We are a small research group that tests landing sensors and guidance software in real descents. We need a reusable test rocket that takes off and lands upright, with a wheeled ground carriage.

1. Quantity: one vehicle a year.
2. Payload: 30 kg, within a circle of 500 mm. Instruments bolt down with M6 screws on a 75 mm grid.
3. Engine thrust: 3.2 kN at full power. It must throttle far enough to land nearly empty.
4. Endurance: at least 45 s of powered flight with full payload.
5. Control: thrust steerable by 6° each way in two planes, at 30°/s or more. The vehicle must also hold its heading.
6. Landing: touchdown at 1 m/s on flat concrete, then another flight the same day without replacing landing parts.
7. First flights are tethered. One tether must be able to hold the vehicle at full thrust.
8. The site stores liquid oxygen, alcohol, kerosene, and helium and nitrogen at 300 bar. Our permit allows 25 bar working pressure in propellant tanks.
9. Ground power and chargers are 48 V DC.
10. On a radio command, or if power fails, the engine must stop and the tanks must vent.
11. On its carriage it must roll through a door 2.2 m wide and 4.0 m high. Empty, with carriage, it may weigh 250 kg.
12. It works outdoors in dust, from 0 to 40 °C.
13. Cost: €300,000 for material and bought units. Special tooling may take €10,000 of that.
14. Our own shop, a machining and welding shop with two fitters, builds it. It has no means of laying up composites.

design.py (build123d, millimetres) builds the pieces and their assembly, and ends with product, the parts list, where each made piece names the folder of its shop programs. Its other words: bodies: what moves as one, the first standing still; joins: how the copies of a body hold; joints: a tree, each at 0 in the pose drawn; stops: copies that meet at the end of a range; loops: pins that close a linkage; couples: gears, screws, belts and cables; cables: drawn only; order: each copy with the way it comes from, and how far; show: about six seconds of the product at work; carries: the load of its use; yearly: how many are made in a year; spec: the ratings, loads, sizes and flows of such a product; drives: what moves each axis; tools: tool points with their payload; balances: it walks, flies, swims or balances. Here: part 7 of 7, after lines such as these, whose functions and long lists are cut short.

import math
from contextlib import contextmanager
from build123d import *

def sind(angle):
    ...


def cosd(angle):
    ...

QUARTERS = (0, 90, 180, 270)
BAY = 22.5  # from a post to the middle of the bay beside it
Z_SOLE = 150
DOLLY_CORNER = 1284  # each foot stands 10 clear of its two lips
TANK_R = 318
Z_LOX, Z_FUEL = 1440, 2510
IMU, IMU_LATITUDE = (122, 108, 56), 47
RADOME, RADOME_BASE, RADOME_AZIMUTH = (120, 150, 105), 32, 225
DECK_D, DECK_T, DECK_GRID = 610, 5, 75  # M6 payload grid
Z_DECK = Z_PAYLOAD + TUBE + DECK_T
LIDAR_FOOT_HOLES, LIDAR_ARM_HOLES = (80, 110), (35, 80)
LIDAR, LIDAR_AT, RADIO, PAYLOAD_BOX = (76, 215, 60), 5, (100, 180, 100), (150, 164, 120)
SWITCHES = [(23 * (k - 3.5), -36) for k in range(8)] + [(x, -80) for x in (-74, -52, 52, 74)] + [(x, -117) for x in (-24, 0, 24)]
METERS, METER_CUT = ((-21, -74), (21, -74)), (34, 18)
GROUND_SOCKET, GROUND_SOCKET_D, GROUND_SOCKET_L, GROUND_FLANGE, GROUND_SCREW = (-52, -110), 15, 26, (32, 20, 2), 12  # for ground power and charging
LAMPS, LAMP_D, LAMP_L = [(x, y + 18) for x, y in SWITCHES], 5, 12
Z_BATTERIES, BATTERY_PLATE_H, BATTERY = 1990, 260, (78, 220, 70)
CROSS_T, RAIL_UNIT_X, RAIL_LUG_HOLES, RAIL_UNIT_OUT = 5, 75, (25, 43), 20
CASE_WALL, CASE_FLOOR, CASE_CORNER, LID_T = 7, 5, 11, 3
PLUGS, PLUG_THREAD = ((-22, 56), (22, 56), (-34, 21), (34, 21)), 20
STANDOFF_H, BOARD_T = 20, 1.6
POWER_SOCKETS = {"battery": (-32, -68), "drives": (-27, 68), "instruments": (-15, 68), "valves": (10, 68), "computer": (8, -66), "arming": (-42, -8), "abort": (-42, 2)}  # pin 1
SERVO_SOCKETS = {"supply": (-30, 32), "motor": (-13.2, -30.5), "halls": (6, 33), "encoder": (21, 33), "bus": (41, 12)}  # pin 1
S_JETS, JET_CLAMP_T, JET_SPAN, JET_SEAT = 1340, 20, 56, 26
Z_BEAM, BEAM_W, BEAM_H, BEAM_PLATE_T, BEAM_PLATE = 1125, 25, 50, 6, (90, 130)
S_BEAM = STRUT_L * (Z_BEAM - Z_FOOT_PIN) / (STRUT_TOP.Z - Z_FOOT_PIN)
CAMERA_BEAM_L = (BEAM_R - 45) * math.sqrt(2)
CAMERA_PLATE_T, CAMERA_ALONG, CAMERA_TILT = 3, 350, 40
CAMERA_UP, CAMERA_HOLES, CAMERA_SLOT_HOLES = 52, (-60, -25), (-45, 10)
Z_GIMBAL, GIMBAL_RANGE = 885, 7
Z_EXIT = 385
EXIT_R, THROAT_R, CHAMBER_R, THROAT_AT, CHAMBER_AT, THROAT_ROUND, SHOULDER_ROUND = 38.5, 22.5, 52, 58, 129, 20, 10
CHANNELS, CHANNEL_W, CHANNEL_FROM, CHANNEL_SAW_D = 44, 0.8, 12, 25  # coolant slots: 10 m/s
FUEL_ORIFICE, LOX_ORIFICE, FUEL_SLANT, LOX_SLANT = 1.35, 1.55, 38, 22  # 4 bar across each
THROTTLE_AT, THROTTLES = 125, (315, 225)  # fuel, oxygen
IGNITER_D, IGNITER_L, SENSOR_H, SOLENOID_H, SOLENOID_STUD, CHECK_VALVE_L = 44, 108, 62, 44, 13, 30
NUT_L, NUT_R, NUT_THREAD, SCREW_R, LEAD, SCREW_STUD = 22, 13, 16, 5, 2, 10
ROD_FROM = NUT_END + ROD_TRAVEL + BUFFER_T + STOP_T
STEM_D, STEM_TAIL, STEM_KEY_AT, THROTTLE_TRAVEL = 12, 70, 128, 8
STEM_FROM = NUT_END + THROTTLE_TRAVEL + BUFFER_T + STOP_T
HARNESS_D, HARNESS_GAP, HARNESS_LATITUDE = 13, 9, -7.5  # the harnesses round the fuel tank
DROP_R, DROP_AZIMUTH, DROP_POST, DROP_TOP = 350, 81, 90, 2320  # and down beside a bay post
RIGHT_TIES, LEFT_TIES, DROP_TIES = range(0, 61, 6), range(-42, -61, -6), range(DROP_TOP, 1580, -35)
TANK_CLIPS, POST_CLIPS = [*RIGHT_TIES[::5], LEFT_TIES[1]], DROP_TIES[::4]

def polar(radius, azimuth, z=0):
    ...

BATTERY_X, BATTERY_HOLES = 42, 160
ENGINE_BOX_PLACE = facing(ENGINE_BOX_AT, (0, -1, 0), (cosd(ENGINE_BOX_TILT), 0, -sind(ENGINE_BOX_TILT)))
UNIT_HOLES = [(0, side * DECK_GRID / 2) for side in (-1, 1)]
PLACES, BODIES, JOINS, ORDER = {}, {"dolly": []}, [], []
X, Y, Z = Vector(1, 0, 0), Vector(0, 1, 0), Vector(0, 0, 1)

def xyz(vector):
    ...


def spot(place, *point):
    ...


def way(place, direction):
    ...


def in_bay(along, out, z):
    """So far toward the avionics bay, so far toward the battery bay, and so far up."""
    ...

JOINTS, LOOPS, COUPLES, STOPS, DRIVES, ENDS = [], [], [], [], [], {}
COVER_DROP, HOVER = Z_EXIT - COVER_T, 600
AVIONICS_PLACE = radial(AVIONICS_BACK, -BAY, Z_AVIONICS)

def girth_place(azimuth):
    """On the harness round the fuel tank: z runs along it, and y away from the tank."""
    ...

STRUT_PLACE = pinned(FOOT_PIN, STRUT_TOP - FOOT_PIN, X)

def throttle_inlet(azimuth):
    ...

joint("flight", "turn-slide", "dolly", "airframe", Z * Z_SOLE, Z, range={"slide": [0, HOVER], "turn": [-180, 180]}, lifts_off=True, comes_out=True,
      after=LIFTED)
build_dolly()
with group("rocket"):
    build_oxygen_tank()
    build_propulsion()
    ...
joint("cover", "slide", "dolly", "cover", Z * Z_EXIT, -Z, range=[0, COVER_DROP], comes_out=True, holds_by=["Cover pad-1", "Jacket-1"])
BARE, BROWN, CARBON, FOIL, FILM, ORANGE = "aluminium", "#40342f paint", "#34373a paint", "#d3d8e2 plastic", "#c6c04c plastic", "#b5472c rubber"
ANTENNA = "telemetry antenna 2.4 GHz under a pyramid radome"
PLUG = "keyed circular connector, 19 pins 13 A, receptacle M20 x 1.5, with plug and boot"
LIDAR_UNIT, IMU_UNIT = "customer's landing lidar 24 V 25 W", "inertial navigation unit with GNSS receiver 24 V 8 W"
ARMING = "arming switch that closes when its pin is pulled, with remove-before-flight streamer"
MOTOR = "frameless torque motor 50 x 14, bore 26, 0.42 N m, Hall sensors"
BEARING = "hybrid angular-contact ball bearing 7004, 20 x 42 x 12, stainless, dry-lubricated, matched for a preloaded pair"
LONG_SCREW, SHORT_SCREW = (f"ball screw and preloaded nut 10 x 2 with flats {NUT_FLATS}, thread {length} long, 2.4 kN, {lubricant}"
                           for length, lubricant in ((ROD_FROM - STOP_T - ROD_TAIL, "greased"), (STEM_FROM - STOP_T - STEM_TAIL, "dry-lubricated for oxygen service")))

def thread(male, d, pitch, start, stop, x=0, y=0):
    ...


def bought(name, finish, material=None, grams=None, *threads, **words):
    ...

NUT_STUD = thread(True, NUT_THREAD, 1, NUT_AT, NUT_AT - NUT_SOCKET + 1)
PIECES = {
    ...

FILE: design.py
    "Panel meter": bought("snap-in panel voltmeter 0 to 60 V, cut-out 34 x 18", "#c9d4e6 plastic", "ABS", 12),
    "Panel lamp": bought("LED indicator 5 mm, red, with resistor for 24 to 60 V and two leads", "#c0281e plastic", "polycarbonate", 1),
    "Ground socket": bought("keyed two-pole DC panel socket 60 V 16 A, shrouded contacts, flange for two M3 screws, with sealing cap", "black plastic", "brass and PA6", 35),
    "Harness plug": bought(PLUG, "black plastic", "aluminium", 40, thread(True, PLUG_THREAD, 1.5, 0, -CASE_WALL)),
    "Harness boot": bought(PLUG, ORANGE, "silicone", 10),
    "Flight computer": bought("PC/104 flight computer 5 V 10 W, CAN, with heat spreader", "green", "FR4", 220),
    "Battery": bought("lithium battery pack 24 V 10 Ah 30 A, with protection board and thermistor", "black plastic", "ABS", 1900, *[thread(False, 5, 0.8, 0, 10, y=side * BATTERY_HOLES / 2) for side in (-1, 1)]),
    "Radio": bought("telemetry radio and abort receiver 24 V 12 W", "#3c3f44 paint", "aluminium", 1400, *[thread(False, 6, 1, 0, 10, *hole) for hole in UNIT_HOLES]),
    "Payload box": bought("customer's payload computer 30 W, with its own protected 24 V battery", "white paint", "aluminium", 2500, *[thread(False, 6, 1, 0, 10, x - DECK_GRID / 2, y) for x, y in UNIT_HOLES]),
    "Lidar": bought(LIDAR_UNIT, "#b98a62 paint", "aluminium", 1900, *[thread(False, 5, 0.8, 0, 10, y=y - LIDAR_AT) for y in LIDAR_ARM_HOLES]),
    "Lidar window": bought(LIDAR_UNIT, "black plastic", "glass", 12),
    "Camera": bought("customer's plume camera 24 V 8 W", "black plastic", "ABS", 1300, *[thread(False, 5, 0.8, 0, 10, x) for x in CAMERA_HOLES]),
    "Inertial unit": bought(IMU_UNIT, "#c4c8c4 paint", "aluminium", 850),
    "Inertial unit lid": bought(IMU_UNIT, "#8a8f94 plastic", "PC", 60),
    "Antenna base": bought(ANTENNA, "#4a5058 paint", "aluminium", 380),
    "Antenna radome": bought(ANTENNA, "#cfd6b4 plastic", "ABS", 70),
    "GPS antenna": bought("GNSS antenna 5 V, adhesive mount", "white plastic", "ASA", 110),
    "Arming plug": bought(ARMING, "blackened steel", "aluminium", 20, thread(True, 5, 0.8, 0, -CROSS_T - 1)),
    "Streamer": bought(ARMING, "#d0202e plastic", "fabric", 6),
    "Motor stator": bought(MOTOR, "steel", "laminated silicon steel", 69.3),
    "Motor windings": bought(MOTOR, "copper", "copper, potted", 43),
    "Motor leads": bought(MOTOR, "green", "copper wire in ptfe, glass-epoxy board", 1.94),
    "Motor rotor": bought(MOTOR, "nickel", "steel ring with neodymium magnets", 48.8),
    "Bearing outer ring": bought(BEARING, "steel", "bearing steel", 42),
    "Bearing inner ring": bought(BEARING, "steel", "bearing steel", 22),
    "Actuator ball nut": bought(LONG_SCREW, "steel", "bearing steel", 85, NUT_STUD),
    "Actuator ball screw": bought(LONG_SCREW, "steel", "bearing steel", 52, thread(True, 6, 1, ROD_FROM, ROD_FROM + SCREW_STUD)),
    "Throttle ball nut": bought(SHORT_SCREW, "steel", "bearing steel", 85, NUT_STUD),
    "Throttle ball screw": bought(SHORT_SCREW, "steel", "bearing steel", 28, thread(True, 6, 1, STEM_FROM, STEM_FROM + SCREW_STUD)),
    "Encoder": bought("multi-turn absolute on-axis magnetic encoder module 30 with Wiegand turn counter, 14 + 16 bit, SPI, 5 V", "black plastic", "PBT-GF30", 5),
    "Encoder magnet": bought("MAGNET 6x3", "nickel"),
    "Rod bush": bought("wrapped composite bush 16 x 18 x 25", "bronze", "steel, lined with PTFE", 10),
    "Rod wiper": bought("rod wiper 16 x 24 x 5, polyurethane", "black rubber", "TPU", 1.5),
    "Buffer": bought("buffer ring 16.5 x 24 x 4, FKM 80 Shore A", "black rubber", "rubber FKM", 1.7),
    "Actuator sleeve": bought("padded fire blanket sleeve 62, silicone on glass felt", ORANGE, "silicone foam", 110),
    "Throttle sleeve": bought("reducing fire sleeve 62 to 38, silicone on glass braid", ORANGE, "silicone", 75),
    "Nose sleeve": bought("fire sleeve 38, silicone on glass braid", ORANGE, "silicone", 48),
}
for title, entry in PIECES.items():
    if "bought" not in entry:
        entry.setdefault("folder", title.lower().replace(" ", "_"))


def cable(d, finish, *stations, taut=False):
    """Through points (on the airframe, or with their body) from one named end or fitting to another; a taut one keeps its long runs straight."""
    stations = [ENDS[s] if isinstance(s, str) else ("airframe", s) if isinstance(s, Vector) else s for s in stations]
    through = []
    for k, (body, at, *out) in enumerate(stations):
        before, after = stations[max(k - 1, 0)][1], stations[min(k + 1, len(stations) - 1)][1]
        heading = sum((run * run.length if taut else run.normalized() for run in (at - before, after - at) if run.length), Vector())
        through.append([body, xyz(at), xyz((out[0] * (-1 if k else 1) if out else heading).normalized())])
    return {"d": d, "finish": finish, "through": through}


def on_tank(z, gap, azimuth, latitude):
    return polar((TANK_R + gap) * cosd(latitude), azimuth, z + (TANK_R + gap) * sind(latitude))


def girth(*azimuths):
    return [on_tank(Z_FUEL, HARNESS_GAP, azimuth, HARNESS_LATITUDE) for azimuth in azimuths]


def spot_tie(place):
    """A turn of lacing cord round a harness that runs along the z of place."""
    return cable(2, "black plastic", *[spot(place, polar(HARNESS_D / 2 + 0.5, turn)) for turn in range(0, 361, 45)])


def round_oxygen_tank(azimuth, *latitudes, gap=24):
    return [on_tank(Z_LOX, gap, azimuth, latitude) for latitude in latitudes]


def face_of(name, number, point, out, body="airframe"):
    """A terminal or socket on a copy."""
    place = PLACES[name][number - 1]
    return body, spot(place, point), way(place, out)


def inside(name, number, *point):
    return spot(PLACES[name][number - 1], *point)


def with_engine(*point):
    return "engine", Vector(*point)


def drive_wiring(number, name, body):
    """From a drive's gland to its windings and Hall board, and to its encoder."""
    at = lambda *point: (body, inside("Drive housing", number, *point))
    return [cable(2.5, RED_WIRE, f"{name}, inside", at(15, 6, 16), at(0, 17, 17), at(-14, 11, 15), at(-20, 3.5, 13)),
            cable(2, BLACK_WIRE, f"{name}, inside", at(17, -2, 13), at(12, -4, 7))]


def socket(board, number, pin):
    """The mouth of an upright socket on a board."""
    return face_of(board, number, (pin[0] + 2, pin[1] - 1, BOARD_T + 6), Z)


def terminal(pin, side, along=0):
    """The mouth of a screw terminal at the power board's upper (1) or lower (-1) edge."""
    return face_of("Power board", 1, (pin[0] + along, pin[1] + side * 4, BOARD_T + 5), Y * side)


def in_avionics(*points):
    return [spot(AVIONICS_PLACE, *point) for point in points]


def in_engine_box(*points):
    return [spot(ENGINE_BOX_PLACE, *point) for point in points]


def servo_wiring(number, gland, *lane):
    """A servo board's leads: supply and bus from the splice under the roof, motor and sensors from the drive's gland, by way of lane."""
    over = lambda name, dx, dy: inside("Servo board", number, SERVO_SOCKETS[name][0] + dx, SERVO_SOCKETS[name][1] + dy, BOARD_T + 15)
    to = lambda name: socket("Servo board", number, SERVO_SOCKETS[name])
    roof = in_engine_box(*([(21, 82.5, 41), (14, 82.5, 56), (10, 74, 63)] if number % 2 == 0 else [(18, 74, 41)]))
    return [cable(3, RED_WIRE, ROOF_SPLICE, *roof, over("supply", 14, 0), to("supply"), taut=True),
            cable(2, PALE, ROOF_SPLICE, *roof, over("bus", -8, 8), to("bus"), taut=True),
            cable(3, BLACK_WIRE, f"{gland}, inside", *in_engine_box(*lane), over("motor", 2, 11), to("motor"), taut=True),
            *[cable(2, PALE, f"{gland}, inside", *in_engine_box(*lane), over(name, 2, -10), to(name), taut=True) for name in ("halls", "encoder")]]


def behind_panel(name, number, depth):
    """A pair of wires from a switch or meter to the loom behind the panel."""
    return cable(2.5, PALE, face_of(name, number, (0, 0, -depth), -Z), inside(name, number, 0, 4, -depth - 14), PANEL_LOOM)


def gauge_hose(number, *points):
    """It hangs from the gauge's back in a loop on the tank, and climbs into the bay behind a post."""
    lane = (0, 2, 4, 1, 3)[number - 1]
    hanging = [on_tank(Z_LOX, 15, azimuth, latitude) for azimuth, latitude in ((146 + 4 * lane, 34), (162 + 2 * lane, 23 + lane), (177 - lane / 2, 30 + lane))]
    return cable(5, GREY_HOSE, face_of("Gauge", number, (0, 0, -42), -Z), inside("Gauge", number, 0, -18, -64), *hanging, on_tank(Z_LOX, 20, 177 - 2 * lane, 44), *points)


def to_jet(number, side, gap):
    """From a roll jet round the oxygen tank's underside, at a gap that keeps its hose and its lead apart."""
    azimuth = QUARTERS[number - 1]
    on_strut = [(f"strut {number}", spot(Rot(0, 0, azimuth) * STRUT_PLACE, out, side * (across + gap), S_JETS - down)) for out, across, down in ((101, 30, 26), (72, 33, 58), (10, 30, 78))]
    return [*on_strut, on_tank(Z_LOX, 25 + gap, azimuth + side * 4, -42), on_tank(Z_LOX, 18 + gap, azimuth + side * 4, -60)]


PALE, RED_WIRE, BLACK_WIRE, BLUE_LINE, GREY_HOSE = "#dcd8cc plastic", "#c0281e plastic", "black plastic", "#2f7fd0 plastic", "#59616b plastic"
V = Vector
MAIN_SWITCH, PANEL_LOOM, BAY_LOOM, BUNDLE = 3, polar(262, -BAY, 1745), polar(150, -50, 1900), V(-150, -28, 1080)
LEFT_FORK, RIGHT_FORK, LOW_FORK = polar(314, -27, 2305), polar(314, -18, 2305), on_tank(Z_LOX, 24, DROP_AZIMUTH, -20)
OVER_FUEL_TANK = [*girth(-64), on_tank(Z_FUEL, 10, -69, 6), on_tank(Z_FUEL, 14, -70, 30), on_tank(Z_FUEL, 14, -80, 52),
                  V(-90, 50, 2835), V(10, 75, 2865)]
GAS_BUNDLE, GAS_FORK, VALVE_FORK = polar(165, 222, 1770), polar(150, 186, 1130), V(-165, -45, 880)
SENSOR_FORK, ROOF_SPLICE = V(25, 85, 2830), spot(ENGINE_BOX_PLACE, 24, 78, 39)

# Rails: two 24 V 10 Ah packs in series give 48 V, 30 A, through the panel's main switch to the power board. Each plug and gland takes one cable.
#   Ground socket, 48 V, 15 A in-line fuse where its red lead joins the packs' lead: ahead of the main switch, for a charger or the site's supply.
#   Drive rail, 48 V, 20 A fuse, through the abort relay: plug 2 and the right harness to the engine box. Four servo boards (7 A slow fuse, 15 A peak,
#     on one CAN bus) drive the two gimbal and the two throttle motors (4.4 A rated, 12.6 A peak) and read their Hall sensors and multi-turn
#     encoders, each through one cable of 7 in a fire sleeve. No drive has a brake: without power the tank valves spring shut.
#   Purge rail, 24 V, 0.5 A, from the instrument rail through the radio's abort contact, ahead of the arming switches and the relay: the bundle from gland 4 to the two purge
#     valves, which are open without current. An abort, like a loss of power, so purges jacket and dome, each by its own valve, tube and check valve.
#   Valve rail, 24 V, 3 A (2 A at ignition), behind the abort relay: plugs 1 and 4 and the bundle from gland 4 to the four tank valves, the four
#     roll jets, the two igniter valves and the igniter. Each of the thirteen loads of these two rails has a low-side driver on the power board.
#   Instrument rail, 24 V, 3 A (1.9 A drawn, with the purge): plug 2 to the camera, plug 3 to the radio, plug 4 to the inertial unit, and plug 1 and the bundle to the pressure
#     sensors of both tanks and the chamber. The payload computer feeds itself and the lidar, and has a data lead to the radio.
#   Logic rail, 5 V, 3 A: the flight computer. The radio's abort contact and both arming switches lie in series in the relay's coil circuit.
#     The abort lead from plug 3 ends in a three-way JST PH plug, the arming lead from gland 4 in a two-way one, so that they can't be swapped.
#   Coaxial leads join the radio to the telemetry antenna, and the inertial unit to the GNSS antenna.
# Helium: bottles (each with a burst disc), ring line, first hand valve with the supply gauge, filter and manifold to four regulators, for the oxygen tank, the fuel tank,
#   the roll jets and the purge (25 bar), and the valves' pilots (6 bar). The second hand valve charges the bottles. Without power both tanks vent and both outlets shut.
# Only what is flexible is drawn as a cable: the two propellant hoses between their ends, PTFE hose 8, 6 and 4 (40 bar) from the two distributors, and the gauges' DN2 hoses (630 bar).
CABLES = [
    # batteries, switch panel and avionics
    cable(5, RED_WIRE, face_of("Battery", 1, (0, BATTERY[1] / 2, 35), Y), polar(262, 11 * BAY - 4, 1850), polar(262, 11 * BAY + 4, 1850), face_of("Battery", 2, (0, BATTERY[1] / 2, 35), Y)),
    cable(7, RED_WIRE, face_of("Battery", 2, (20, BATTERY[1] / 2, 50), Y), polar(225, 259, 1835), polar(160, 275, 1820), polar(155, 310, 1800), polar(215, 333, 1745),
          face_of("Toggle switch", MAIN_SWITCH, (-4, 0, -18), -Z)),
    cable(7, RED_WIRE, face_of("Toggle switch", MAIN_SWITCH, (4, 0, -18), -Z), polar(262, 332, 1728), polar(280, 331, 1780), "avionics gland 1"),
    cable(7, BLACK_WIRE, face_of("Battery", 1, (-20, BATTERY[1] / 2, 50), Y), polar(215, 240, 1827), polar(158, 270, 1795), polar(153, 315, 1784), polar(236, 333, 1780), "avionics gland 2"),
    cable(5, RED_WIRE, face_of("Ground socket", 1, (3, 0, -GROUND_SOCKET_L), -Z), inside("Ground socket", 1, 8, 25, -51), inside("Ground socket", 1, 17, 65, -75), polar(215, 333, 1745)),
    cable(5, BLACK_WIRE, face_of("Ground socket", 1, (-3, 0, -GROUND_SOCKET_L), -Z), inside("Ground socket", 1, -10, 25, -51), inside("Ground socket", 1, -13, 80, -78), polar(236, 333, 1780)),
    *[behind_panel("Toggle switch", k + 1, 18) for k in range(len(SWITCHES)) if k + 1 != MAIN_SWITCH],
    *[behind_panel("Panel meter", k + 1, 16) for k in range(len(METERS))],
    *[behind_panel("Panel lamp", k + 1, LAMP_L) for k in range(len(LAMPS))],
    cable(6, PALE, PANEL_LOOM, polar(285, -20, 1785), "avionics gland 3"),
    cable(3, PALE, face_of("Arming plug", 1, (0, -1.5, -CROSS_T - 2.5), -Y), polar(300, 3 * BAY, 2262), polar(240, 3 * BAY, 2215), polar(150, 55, 2080), BAY_LOOM),
    cable(3, PALE, face_of("Arming plug", 2, (0, -1.5, -CROSS_T - 2.5), -Y), polar(280, 7 * BAY, 1985), polar(100, 120, 1950), BAY_LOOM),
    # inside the avionics case
    cable(5, RED_WIRE, "avionics gland 1, inside", *in_avionics((-32, -130, 52), (-32, -62, 52)), terminal(POWER_SOCKETS["battery"], -1)),
    cable(5, BLACK_WIRE, "avionics gland 2, inside", *in_avionics((-14, -130, 52), (-24, -62, 52)), terminal(POWER_SOCKETS["battery"], -1, 5)),
    cable(4, PALE, socket("Power board", 1, POWER_SOCKETS["computer"]), *in_avionics((10, -30, 56), (10, -55, 56)), face_of("Flight computer", 1, (10, 20, BOARD_T + 14), Z)),
    cable(3, PALE, "avionics gland 3, inside", *in_avionics((16, -135, 52)), face_of("Flight computer", 1, (22, -25, BOARD_T + 14), Z)),
    cable(4, RED_WIRE, terminal(POWER_SOCKETS["drives"], 1, -5), *in_avionics((-24, 135, 40), (8, 142, 54)), "plug 2, inside"),
    cable(4, BLACK_WIRE, terminal(POWER_SOCKETS["drives"], 1), *in_avionics((-18, 133, 36), (12, 140, 50)), "plug 2, inside"),
    cable(4, PALE, socket("Power board", 1, POWER_SOCKETS["instruments"]), *in_avionics((-16, 128, 54)), "plug 1, inside"),
    cable(4, PALE, socket("Power board", 1, POWER_SOCKETS["instruments"]), *in_avionics((-18, 128, 50), (-32, 140, 28)), "plug 3, inside"),
    cable(6, PALE, socket("Power board", 1, POWER_SOCKETS["valves"]), *in_avionics((20, 126, 54), (33, 139, 30)), "plug 4, inside"),
    cable(3, PALE, socket("Power board", 1, POWER_SOCKETS["abort"]), *in_avionics((-42, 60, 54), (-42, 128, 52), (-36, 142, 28)), "plug 3, inside"),
    cable(3, PALE, socket("Power board", 1, POWER_SOCKETS["arming"]), *in_avionics((-30, 0, 58), (34, -60, 58), (36, -125, 54)), "avionics gland 4, inside"),
    cable(3, PALE, socket("Power board", 1, POWER_SOCKETS["instruments"]), *in_avionics((0, 128, 54)), "plug 2, inside"),
    cable(3, PALE, socket("Power board", 1, POWER_SOCKETS["instruments"]), *in_avionics((-4, 130, 50), (30, 140, 28)), "plug 4, inside"),
    cable(3, PALE, socket("Power board", 1, POWER_SOCKETS["valves"]), *in_avionics((2, 128, 54)), "plug 1, inside"),
    cable(6, PALE, socket("Power board", 1, POWER_SOCKETS["valves"]), *in_avionics((30, 100, 56), (42, 40, 56), (42, -120, 54)), "avionics gland 4, inside"),
    cable(3, PALE, socket("Power board", 1, POWER_SOCKETS["instruments"]), *in_avionics((20, 96, 56), (37, 40, 54), (37, -120, 54)), "avionics gland 4, inside"),
    *[cable(3, PALE, face_of("Flight computer", 1, (x, 35, BOARD_T + 14), Z), *in_avionics(*[(x, y, 62) for y in (-30, 10, 60, 110)], *dip), f"plug {number}, inside")
      for number, x, dip in ((1, -22, []), (2, 22, []), (3, -28, [(-30, 134, 52), (-34, 141, 30)]), (4, 28, [(30, 134, 52), (34, 141, 30)]))],
    # the harness that arches to the fuel tank's girth and runs down the right side
    cable(10, PALE, "plug 2", RIGHT_FORK),
    cable(8, PALE, "plug 4", polar(298, -15, 2268), RIGHT_FORK),
    cable(HARNESS_D, PALE, RIGHT_FORK, polar(320, -15, 2390), *girth(-7, *RIGHT_TIES, 68), polar(340, 80, 2430),
          *[polar(DROP_R, DROP_AZIMUTH, z) for z in (DROP_TOP + 30, *DROP_TIES, 1520)], *round_oxygen_tank(DROP_AZIMUTH, 0), LOW_FORK),
    cable(10, PALE, LOW_FORK, *round_oxygen_tank(82, -36), V(296, -24, 1165)),
    *[spot_tie(Pos(polar(DROP_R, DROP_AZIMUTH, z))) for z in DROP_TIES if z not in POST_CLIPS],
    cable(7, PALE, V(296, -24, 1165), "roof gland 1"),
    cable(8, PALE, LOW_FORK, *round_oxygen_tank(80, -40, -56), V(118, -39, 1090), V(50, -70, 1088), V(-49, -87, 1084), V(-102, -110, 1064), V(-100, -155, 1041), "oxygen outlet pilot"),
    # the harness to the left, to the antennas and the payload deck
    cable(10, PALE, "plug 1", LEFT_FORK),
    cable(7, PALE, "plug 3", polar(298, -30, 2268), LEFT_FORK),
    cable(HARNESS_D, PALE, LEFT_FORK, polar(320, -30, 2390), *girth(-37, *LEFT_TIES, -64)),
    cable(10, PALE, *girth(-64, -80, -100)),
    *[spot_tie(girth_place(azimuth)) for azimuth in (*RIGHT_TIES, *LEFT_TIES) if azimuth not in TANK_CLIPS],
    cable(6, PALE, *girth(-100), *[on_tank(Z_FUEL, 8, azimuth, latitude) for azimuth, latitude in ((-107, 2), (-110, 25), (-112, 50))], V(-90, 60, 2830), V(-30, 80, 2826), SENSOR_FORK),
    cable(4, PALE, SENSOR_FORK, V(70, 70, 2822), V(125, 52, 2824), "fuel sensor"),
    cable(4, PALE, SENSOR_FORK, V(51, 59, 2862), V(81, 20, 2870), V(91, -48, 2886), "fuel pressure pilot"),
    cable(7, PALE, *OVER_FUEL_TANK, face_of("Radio", 1, (-RADIO[0] / 2, -30, 60), -X)),
    cable(4, "white plastic", *girth(3), on_tank(Z_FUEL, 8, 7, 5), on_tank(Z_FUEL, 14, 9, 25), on_tank(Z_FUEL, 30, 4, 40), face_of("Inertial unit", 1, (IMU[0] / 2, 0, 22), X)),
    cable(4, "white plastic", *[on_tank(Z_FUEL, 6 + k / 2, 15 + 9 * sind(45 * k), 4 - 8 * cosd(45 * k)) for k in range(10)]),
    cable(4, BLACK_WIRE, face_of("Inertial unit", 1, (-IMU[0] / 2, 0, 22), -X), on_tank(Z_FUEL, 32, 305, 48), on_tank(Z_FUEL, 34, 260, 50), polar(255, 215, 2814), polar(305, 202, 2853), polar(309, 200, 2900),
          polar(310, 201, 2989), polar(302, 200, 3189), polar(239, 197, 3310),
          polar(172, 191, 3402), polar(199, 196, 3456), face_of("GPS antenna", 1, (0, 38, 5), Y)),
    cable(4, RED_WIRE, face_of("Payload box", 1, (0, -PAYLOAD_BOX[1] / 2 + 8, PAYLOAD_BOX[2] - 30), -Y), V(-60, -120, 2990), V(40, -130, 2950), V(130, -80, 3040), face_of("Lidar", 1, (0, 90, 0), -Z)),
    cable(4, BLACK_WIRE, face_of("Payload box", 1, (-45, -PAYLOAD_BOX[1] / 2 + 8, PAYLOAD_BOX[2] - 30), -Y), V(-120, -200, 2975), polar(300, -20, 2950), polar(311, -10, 2925), polar(290, 10, 2890),
          polar(200, 60, 2880), face_of("Radio", 1, (0, RADIO[1] / 2, 50), Y)),
    cable(5, BLACK_WIRE, face_of("Radio", 1, (0, -RADIO[1] / 2, 50), -Y), polar(250, 188, 2850), *[on_tank(Z_FUEL, 12, azimuth, latitude) for azimuth, latitude in ((200, 40), (205, 15))],
          on_tank(Z_FUEL, 28, 208, -2), face_of("Antenna base", 1, (-RADOME[0] / 2, -30, 18), -X)),
    cable(5, BLUE_LINE, face_of("Camera", 1, (-60, -51, 58), -Y, "strut 2"), ("strut 2", inside("Camera", 1, -20, -68, 30)), ("strut 2", inside("Camera", 1, 40, -80, 10)),
          *[("strut 2", V(*point)) for point in ((385, -250, 1082), (500, -125, 1095), (562, -62, 1132), (520, -44, 1188), (430, -34, 1300))], LOW_FORK),
    # the engine box, its four servo boards, and the fire-sleeved leads of the four drives
    cable(15, ORANGE, "lid gland 1", V(208, -108, 905), V(215, -140, 820), V(218, -175, 745), V(192, -192, 770), "yaw actuator"),
    cable(15, ORANGE, "floor gland 2", V(232, 10, 790), V(235, 90, 725), V(205, 185, 765), "pitch actuator"),
    cable(15, ORANGE, "lid gland 2", V(245, -112, 895), V(250, -112, 810), V(228, -125, 722), V(150, -175, 690), with_engine(55, -150, 640), with_engine(25, -135, 520), with_engine(5, -165, 440), "fuel throttle"),
    cable(15, ORANGE, "floor gland 1", V(180, -5, 810), V(175, 35, 700), V(125, 160, 610), with_engine(0, 165, 520), with_engine(-110, 140, 470), with_engine(-148, 90, 445), with_engine(-158, 40, 418),
          "oxygen throttle"),
    cable(7, PALE, "roof gland 1, inside", ROOF_SPLICE),
    *servo_wiring(1, "floor gland 2", (14, -80, 41)),
    *servo_wiring(2, "lid gland 1", (-14, -52, 64)),
    *servo_wiring(3, "floor gland 1", (-22, -80, 41), (-22, -30, 43), (-16, 24, 43)),
    *servo_wiring(4, "lid gland 2", (16, -46, 65), (4, 24, 65)),
    *[wire for k, (name, body) in enumerate((("fuel throttle", "engine"), ("oxygen throttle", "engine"), ("yaw actuator", "yaw actuator case"), ("pitch actuator", "pitch actuator case")))
      for wire in drive_wiring(k + 1, name, body)],
    # propellant hoses: each lies in a shallow S, so that the engine can swing
    cable(20, FOIL, "oxygen hose", V(-185, 30, 965), V(-205, 80, 830), with_engine(-135, 115, 725), "oxygen throttle inlet"),
    cable(22, ORANGE, "fuel hose", V(-178, 40, 1060), V(-205, -45, 990), V(-215, -100, 880), with_engine(-140, -122, 740), "fuel throttle inlet"),
    # the spiral-wrapped bundle round the oxygen tank, and its leads to the igniter, its valves and the chamber's sensor
    cable(7, BLACK_WIRE, "avionics gland 4", polar(280, -15, 1795), polar(225, -20, 1800), polar(180, -35, 1860), BAY_LOOM, polar(140, 285, 1790), polar(210, 268, 1712), polar(275, 283, 1668)),
    cable(4, BLACK_WIRE, BAY_LOOM, V(-120, -60, 2040), V(-105, -36, 2095), "fuel outlet pilot"),
    cable(4, BLACK_WIRE, BAY_LOOM, V(0, -85, 1920), V(75, -45, 1960), "oxygen pressure pilot"),
    cable(4, BLACK_WIRE, BAY_LOOM, polar(90, 270, 1880), polar(95, 205, 1850), polar(135, 180, 1800), "oxygen sensor"),
    cable(16, BLACK_WIRE, polar(275, 283, 1668), polar(330, 282, 1600), polar(378, 281, 1550), *round_oxygen_tank(280, 2, -20, -40, -55, gap=20), BUNDLE, V(-158, -35, 960), VALVE_FORK),
    cable(12, ORANGE, VALVE_FORK, V(-185, -90, 807), with_engine(-158, -199, 731), with_engine(-109, -207, 721), "igniter"),
    *[cable(4, "#d8c02a plastic", VALVE_FORK, *points, f"{name} valve lead") for name, points in (
        ("igniter oxygen", [with_engine(-113, -15, 845)]), ("igniter fuel", [V(-107, -85, 844), with_engine(-43, -69, 842)]),
        ("oxygen purge", [V(-132, 36, 838), with_engine(-69, 70, 830), with_engine(-18, 54, 838)]),
        ("fuel purge", [V(-109, -68, 833), with_engine(-34, -42, 825), with_engine(31, -26, 840)]))],
    cable(4, BLACK_WIRE, VALVE_FORK, V(-165, 20, 820), with_engine(-110, 150, 760), with_engine(-62, 150, 728), "pressure sensor"),
    # helium at 6 bar, from its regulator to the pilot distributor and on to the four tank valves
    cable(8, BLUE_LINE, "pilot regulator outlet", polar(334, 275, 2281), polar(301, 277, 2229), polar(221, 279, 2218),
          in_bay(93, 114, 2080), in_bay(66, 143, 1898), in_bay(96, 261, 1731), "pilot distributor"),
    cable(4, BLUE_LINE, "pilot distributor 2", in_bay(20, 270, 1765), in_bay(30, 200, 1850), in_bay(55, 130, 2050), "fuel outlet pilot"),
    cable(4, BLUE_LINE, "pilot distributor 3", in_bay(14, 274, 1770), in_bay(24, 204, 1861), in_bay(55, 156, 2078),
          polar(232, 268, 2210), polar(310, 274, 2261), polar(349, 275, 2321), polar(357, 277, 2399),
          *[on_tank(Z_FUEL, *place) for place in ((26, 279, -8), (14, -72, 18), (20, -72, 32), (20, -82, 52))],
          V(-88, 49, 2841), V(9, 67, 2871), V(53, 50, 2874), V(81, 15, 2877), V(83, -53, 2890), "fuel pressure pilot"),
    cable(4, BLUE_LINE, "pilot distributor 5", in_bay(-15, 270, 1765), in_bay(-40, 150, 1860), in_bay(-70, -20, 1920), V(80, 0, 1960), "oxygen pressure pilot"),
    cable(4, BLUE_LINE, "pilot distributor 6", in_bay(-24, 275, 1760), in_bay(-45, 190, 1800), GAS_BUNDLE),
    # helium at 25 bar, down the oxygen tank in one sleeve with a pilot's hose, to the distributor for the jets and the purge
    cable(8, BLUE_LINE, "jet regulator outlet", polar(363, 292, 2277), polar(313, 287, 2240), polar(233, 279, 2227),
          in_bay(91, 87, 2056), in_bay(17, 78, 1923), in_bay(-48, 113, 1838), GAS_BUNDLE),
    cable(12, BLACK_WIRE, GAS_BUNDLE, *round_oxygen_tank(214, 44, gap=15), *round_oxygen_tank(208, 30, 18, gap=15), *round_oxygen_tank(210, 5, -10, gap=17),
          *round_oxygen_tank(205, -28, gap=18), *round_oxygen_tank(192, -48, gap=18), GAS_FORK),
    cable(8, BLUE_LINE, GAS_FORK, V(-42, 116, 1050), V(-90, 93, 968), "jet distributor"),
    cable(4, BLUE_LINE, GAS_FORK, polar(113, 215, 1105), polar(114, 255, 1091), V(-118, -82, 1077), V(-96, -156, 1039), "oxygen outlet pilot"),
    cable(4, BLUE_LINE, "jet distributor 3", V(-11, 156, 903), V(-7, 141, 854), with_engine(0, 95, 851), "oxygen purge valve in"),
    cable(4, BLUE_LINE, "jet distributor 5", V(14, 154, 904), V(28, 136, 849), with_engine(72, 69, 834), with_engine(75, 24, 849), "fuel purge valve in"),
    *[cable(6, BLUE_LINE, f"jet {number} {side}", *to_jet(number, side, 0), *points, f"jet distributor {port}") for number, side, port, points in (
        (1, -1, 1, [polar(102, 352, 1108), polar(72, 290, 1075), V(-62, 88, 1019), V(-37, 149, 963)]), (1, 1, 7, [polar(101, 8, 1107), polar(71, 70, 1074), V(61, 92, 1019), V(38, 148, 959)]),
        (3, 1, 2, [V(-10, 122, 1104), V(-20, 153, 970)]), (3, -1, 6, [V(11, 122, 1104), V(21, 152, 968)]))],
    *[cable(2.5, BLACK_WIRE, face_of("Roll jet", copy, (0, 9 * side, SOLENOID_H), Z, f"strut {number}"), *to_jet(number, side, 6), polar(100, turn, 1102), polar(113, 276, 1088), BUNDLE)
      for copy, (number, side, turn) in enumerate(((1, -1, 335), (1, 1, 340), (3, -1, 200), (3, 1, 205)), 1)],
    # the five gauges: the oxygen tank's helium, the bottles, the fuel tank's helium, the jets and the pilots
    gauge_hose(1, polar(270, 184, 1690), polar(312, 186, 1640), "main regulator gauge"),
    gauge_hose(2, in_bay(-170, 40, 1800), in_bay(-230, -45, 2020), in_bay(-280, -72, 2100), "supply gauge"),
    gauge_hose(3, in_bay(-153, 18, 1800), in_bay(-98, -72, 2050), polar(235, 101, 2222), polar(297, 104, 2271), "fuel regulator gauge"),
    gauge_hose(4, in_bay(-150, 55, 1800), in_bay(-20, 80, 1950), in_bay(115, 85, 2130), polar(240, 304, 2235), polar(295, 302, 2270), "jet regulator gauge"),
    gauge_hose(5, in_bay(-146, 43, 1798), in_bay(-22, 89, 1943), in_bay(88, 133, 2128), polar(238, 281, 2238), polar(293, 283, 2279), "pilot regulator gauge"),
    # the shock cord that steadies the camera beam on the near strut: it runs along the beam, and stretches by a fifth as the two struts swing apart
    *[cable(5, BLACK_WIRE, *[("strut 2", inside("Camera beam", 1, BEAM_W / 2 + 3, up, along)) for along in (CAMERA_ALONG + 85, CAMERA_BEAM_L - 60, CAMERA_BEAM_L)],
            *[("strut 1", spot(STRUT_PLACE, 23 * cosd(turn), 23 * sind(turn), S_BEAM + up)) for turn in (30, -45, -120, -200)],
            ("strut 2", inside("Camera beam", 1, -BEAM_W / 2, up, CAMERA_BEAM_L + 4))) for up in (-6, 6)],
]


product = {
    "name": "Vertical-takeoff, vertical-landing test rocket",
    "yearly": 1,
    "pieces": PIECES,
    "bodies": BODIES,
    "joins": JOINS,
    "joints": JOINTS,
    "stops": STOPS,
    "loops": LOOPS,
    "couples": COUPLES,
    "drives": DRIVES,
    "balances": True,
    "tools": [{"on": "Deck-1", "at": [0, 0, Z_DECK], "payload_kg": 30}],
    "cables": CABLES,
    "order": ORDER,
    "show": [
        {"move": {"cover": COVER_DROP}, "seconds": 0.5},
        {"move": {"fuel throttle": THROTTLE_TRAVEL, "oxygen throttle": THROTTLE_TRAVEL}, "seconds": 0.5},
        {"move": {"flight.slide": 500}, "seconds": 1.2},
        {"move": {"pitch": GIMBAL_RANGE, "flight.turn": 20}, "seconds": 0.7},
        {"move": {"pitch": -GIMBAL_RANGE, "yaw": GIMBAL_RANGE, "flight.turn": 40}, "seconds": 0.8},
        {"move": {"pitch": 0, "yaw": -GIMBAL_RANGE, "flight.turn": 20}, "seconds": 0.7},
        {"move": {"yaw": 0, "flight.turn": 0}, "seconds": 0.6},
        {"move": {"flight.slide": 0}, "seconds": 2.5},
        {"move": {"fuel throttle": 0, "oxygen throttle": 0}, "seconds": 0.3},
    ],
    "carries": [{"on": ["Deck-1"], "newtons": 300}],
    "spec": {
        "size": [2 * DOLLY_CORNER, 2 * DOLLY_CORNER, 3500 + Z_SOLE],
        "grams": 179000,
        "volts": 48,
        "loads": [{"in": tank, "bar": 25} for tank in ("Tank half-1", "Tank half-3")],
        "flows": [{"of": liquid, "bar": 25, "in": xyz(throttle_inlet(azimuth).position), "out": [0, 0, Z_EXIT + THROAT_AT], "open": {name: THROTTLE_TRAVEL}, "shut": {name: 0}, "bore": bore}
                  for liquid, name, azimuth, bore in zip(("alcohol", "oxygen"), ("fuel throttle", "oxygen throttle"), THROTTLES, (CHANNEL_W, LOX_ORIFICE))],
    },
}
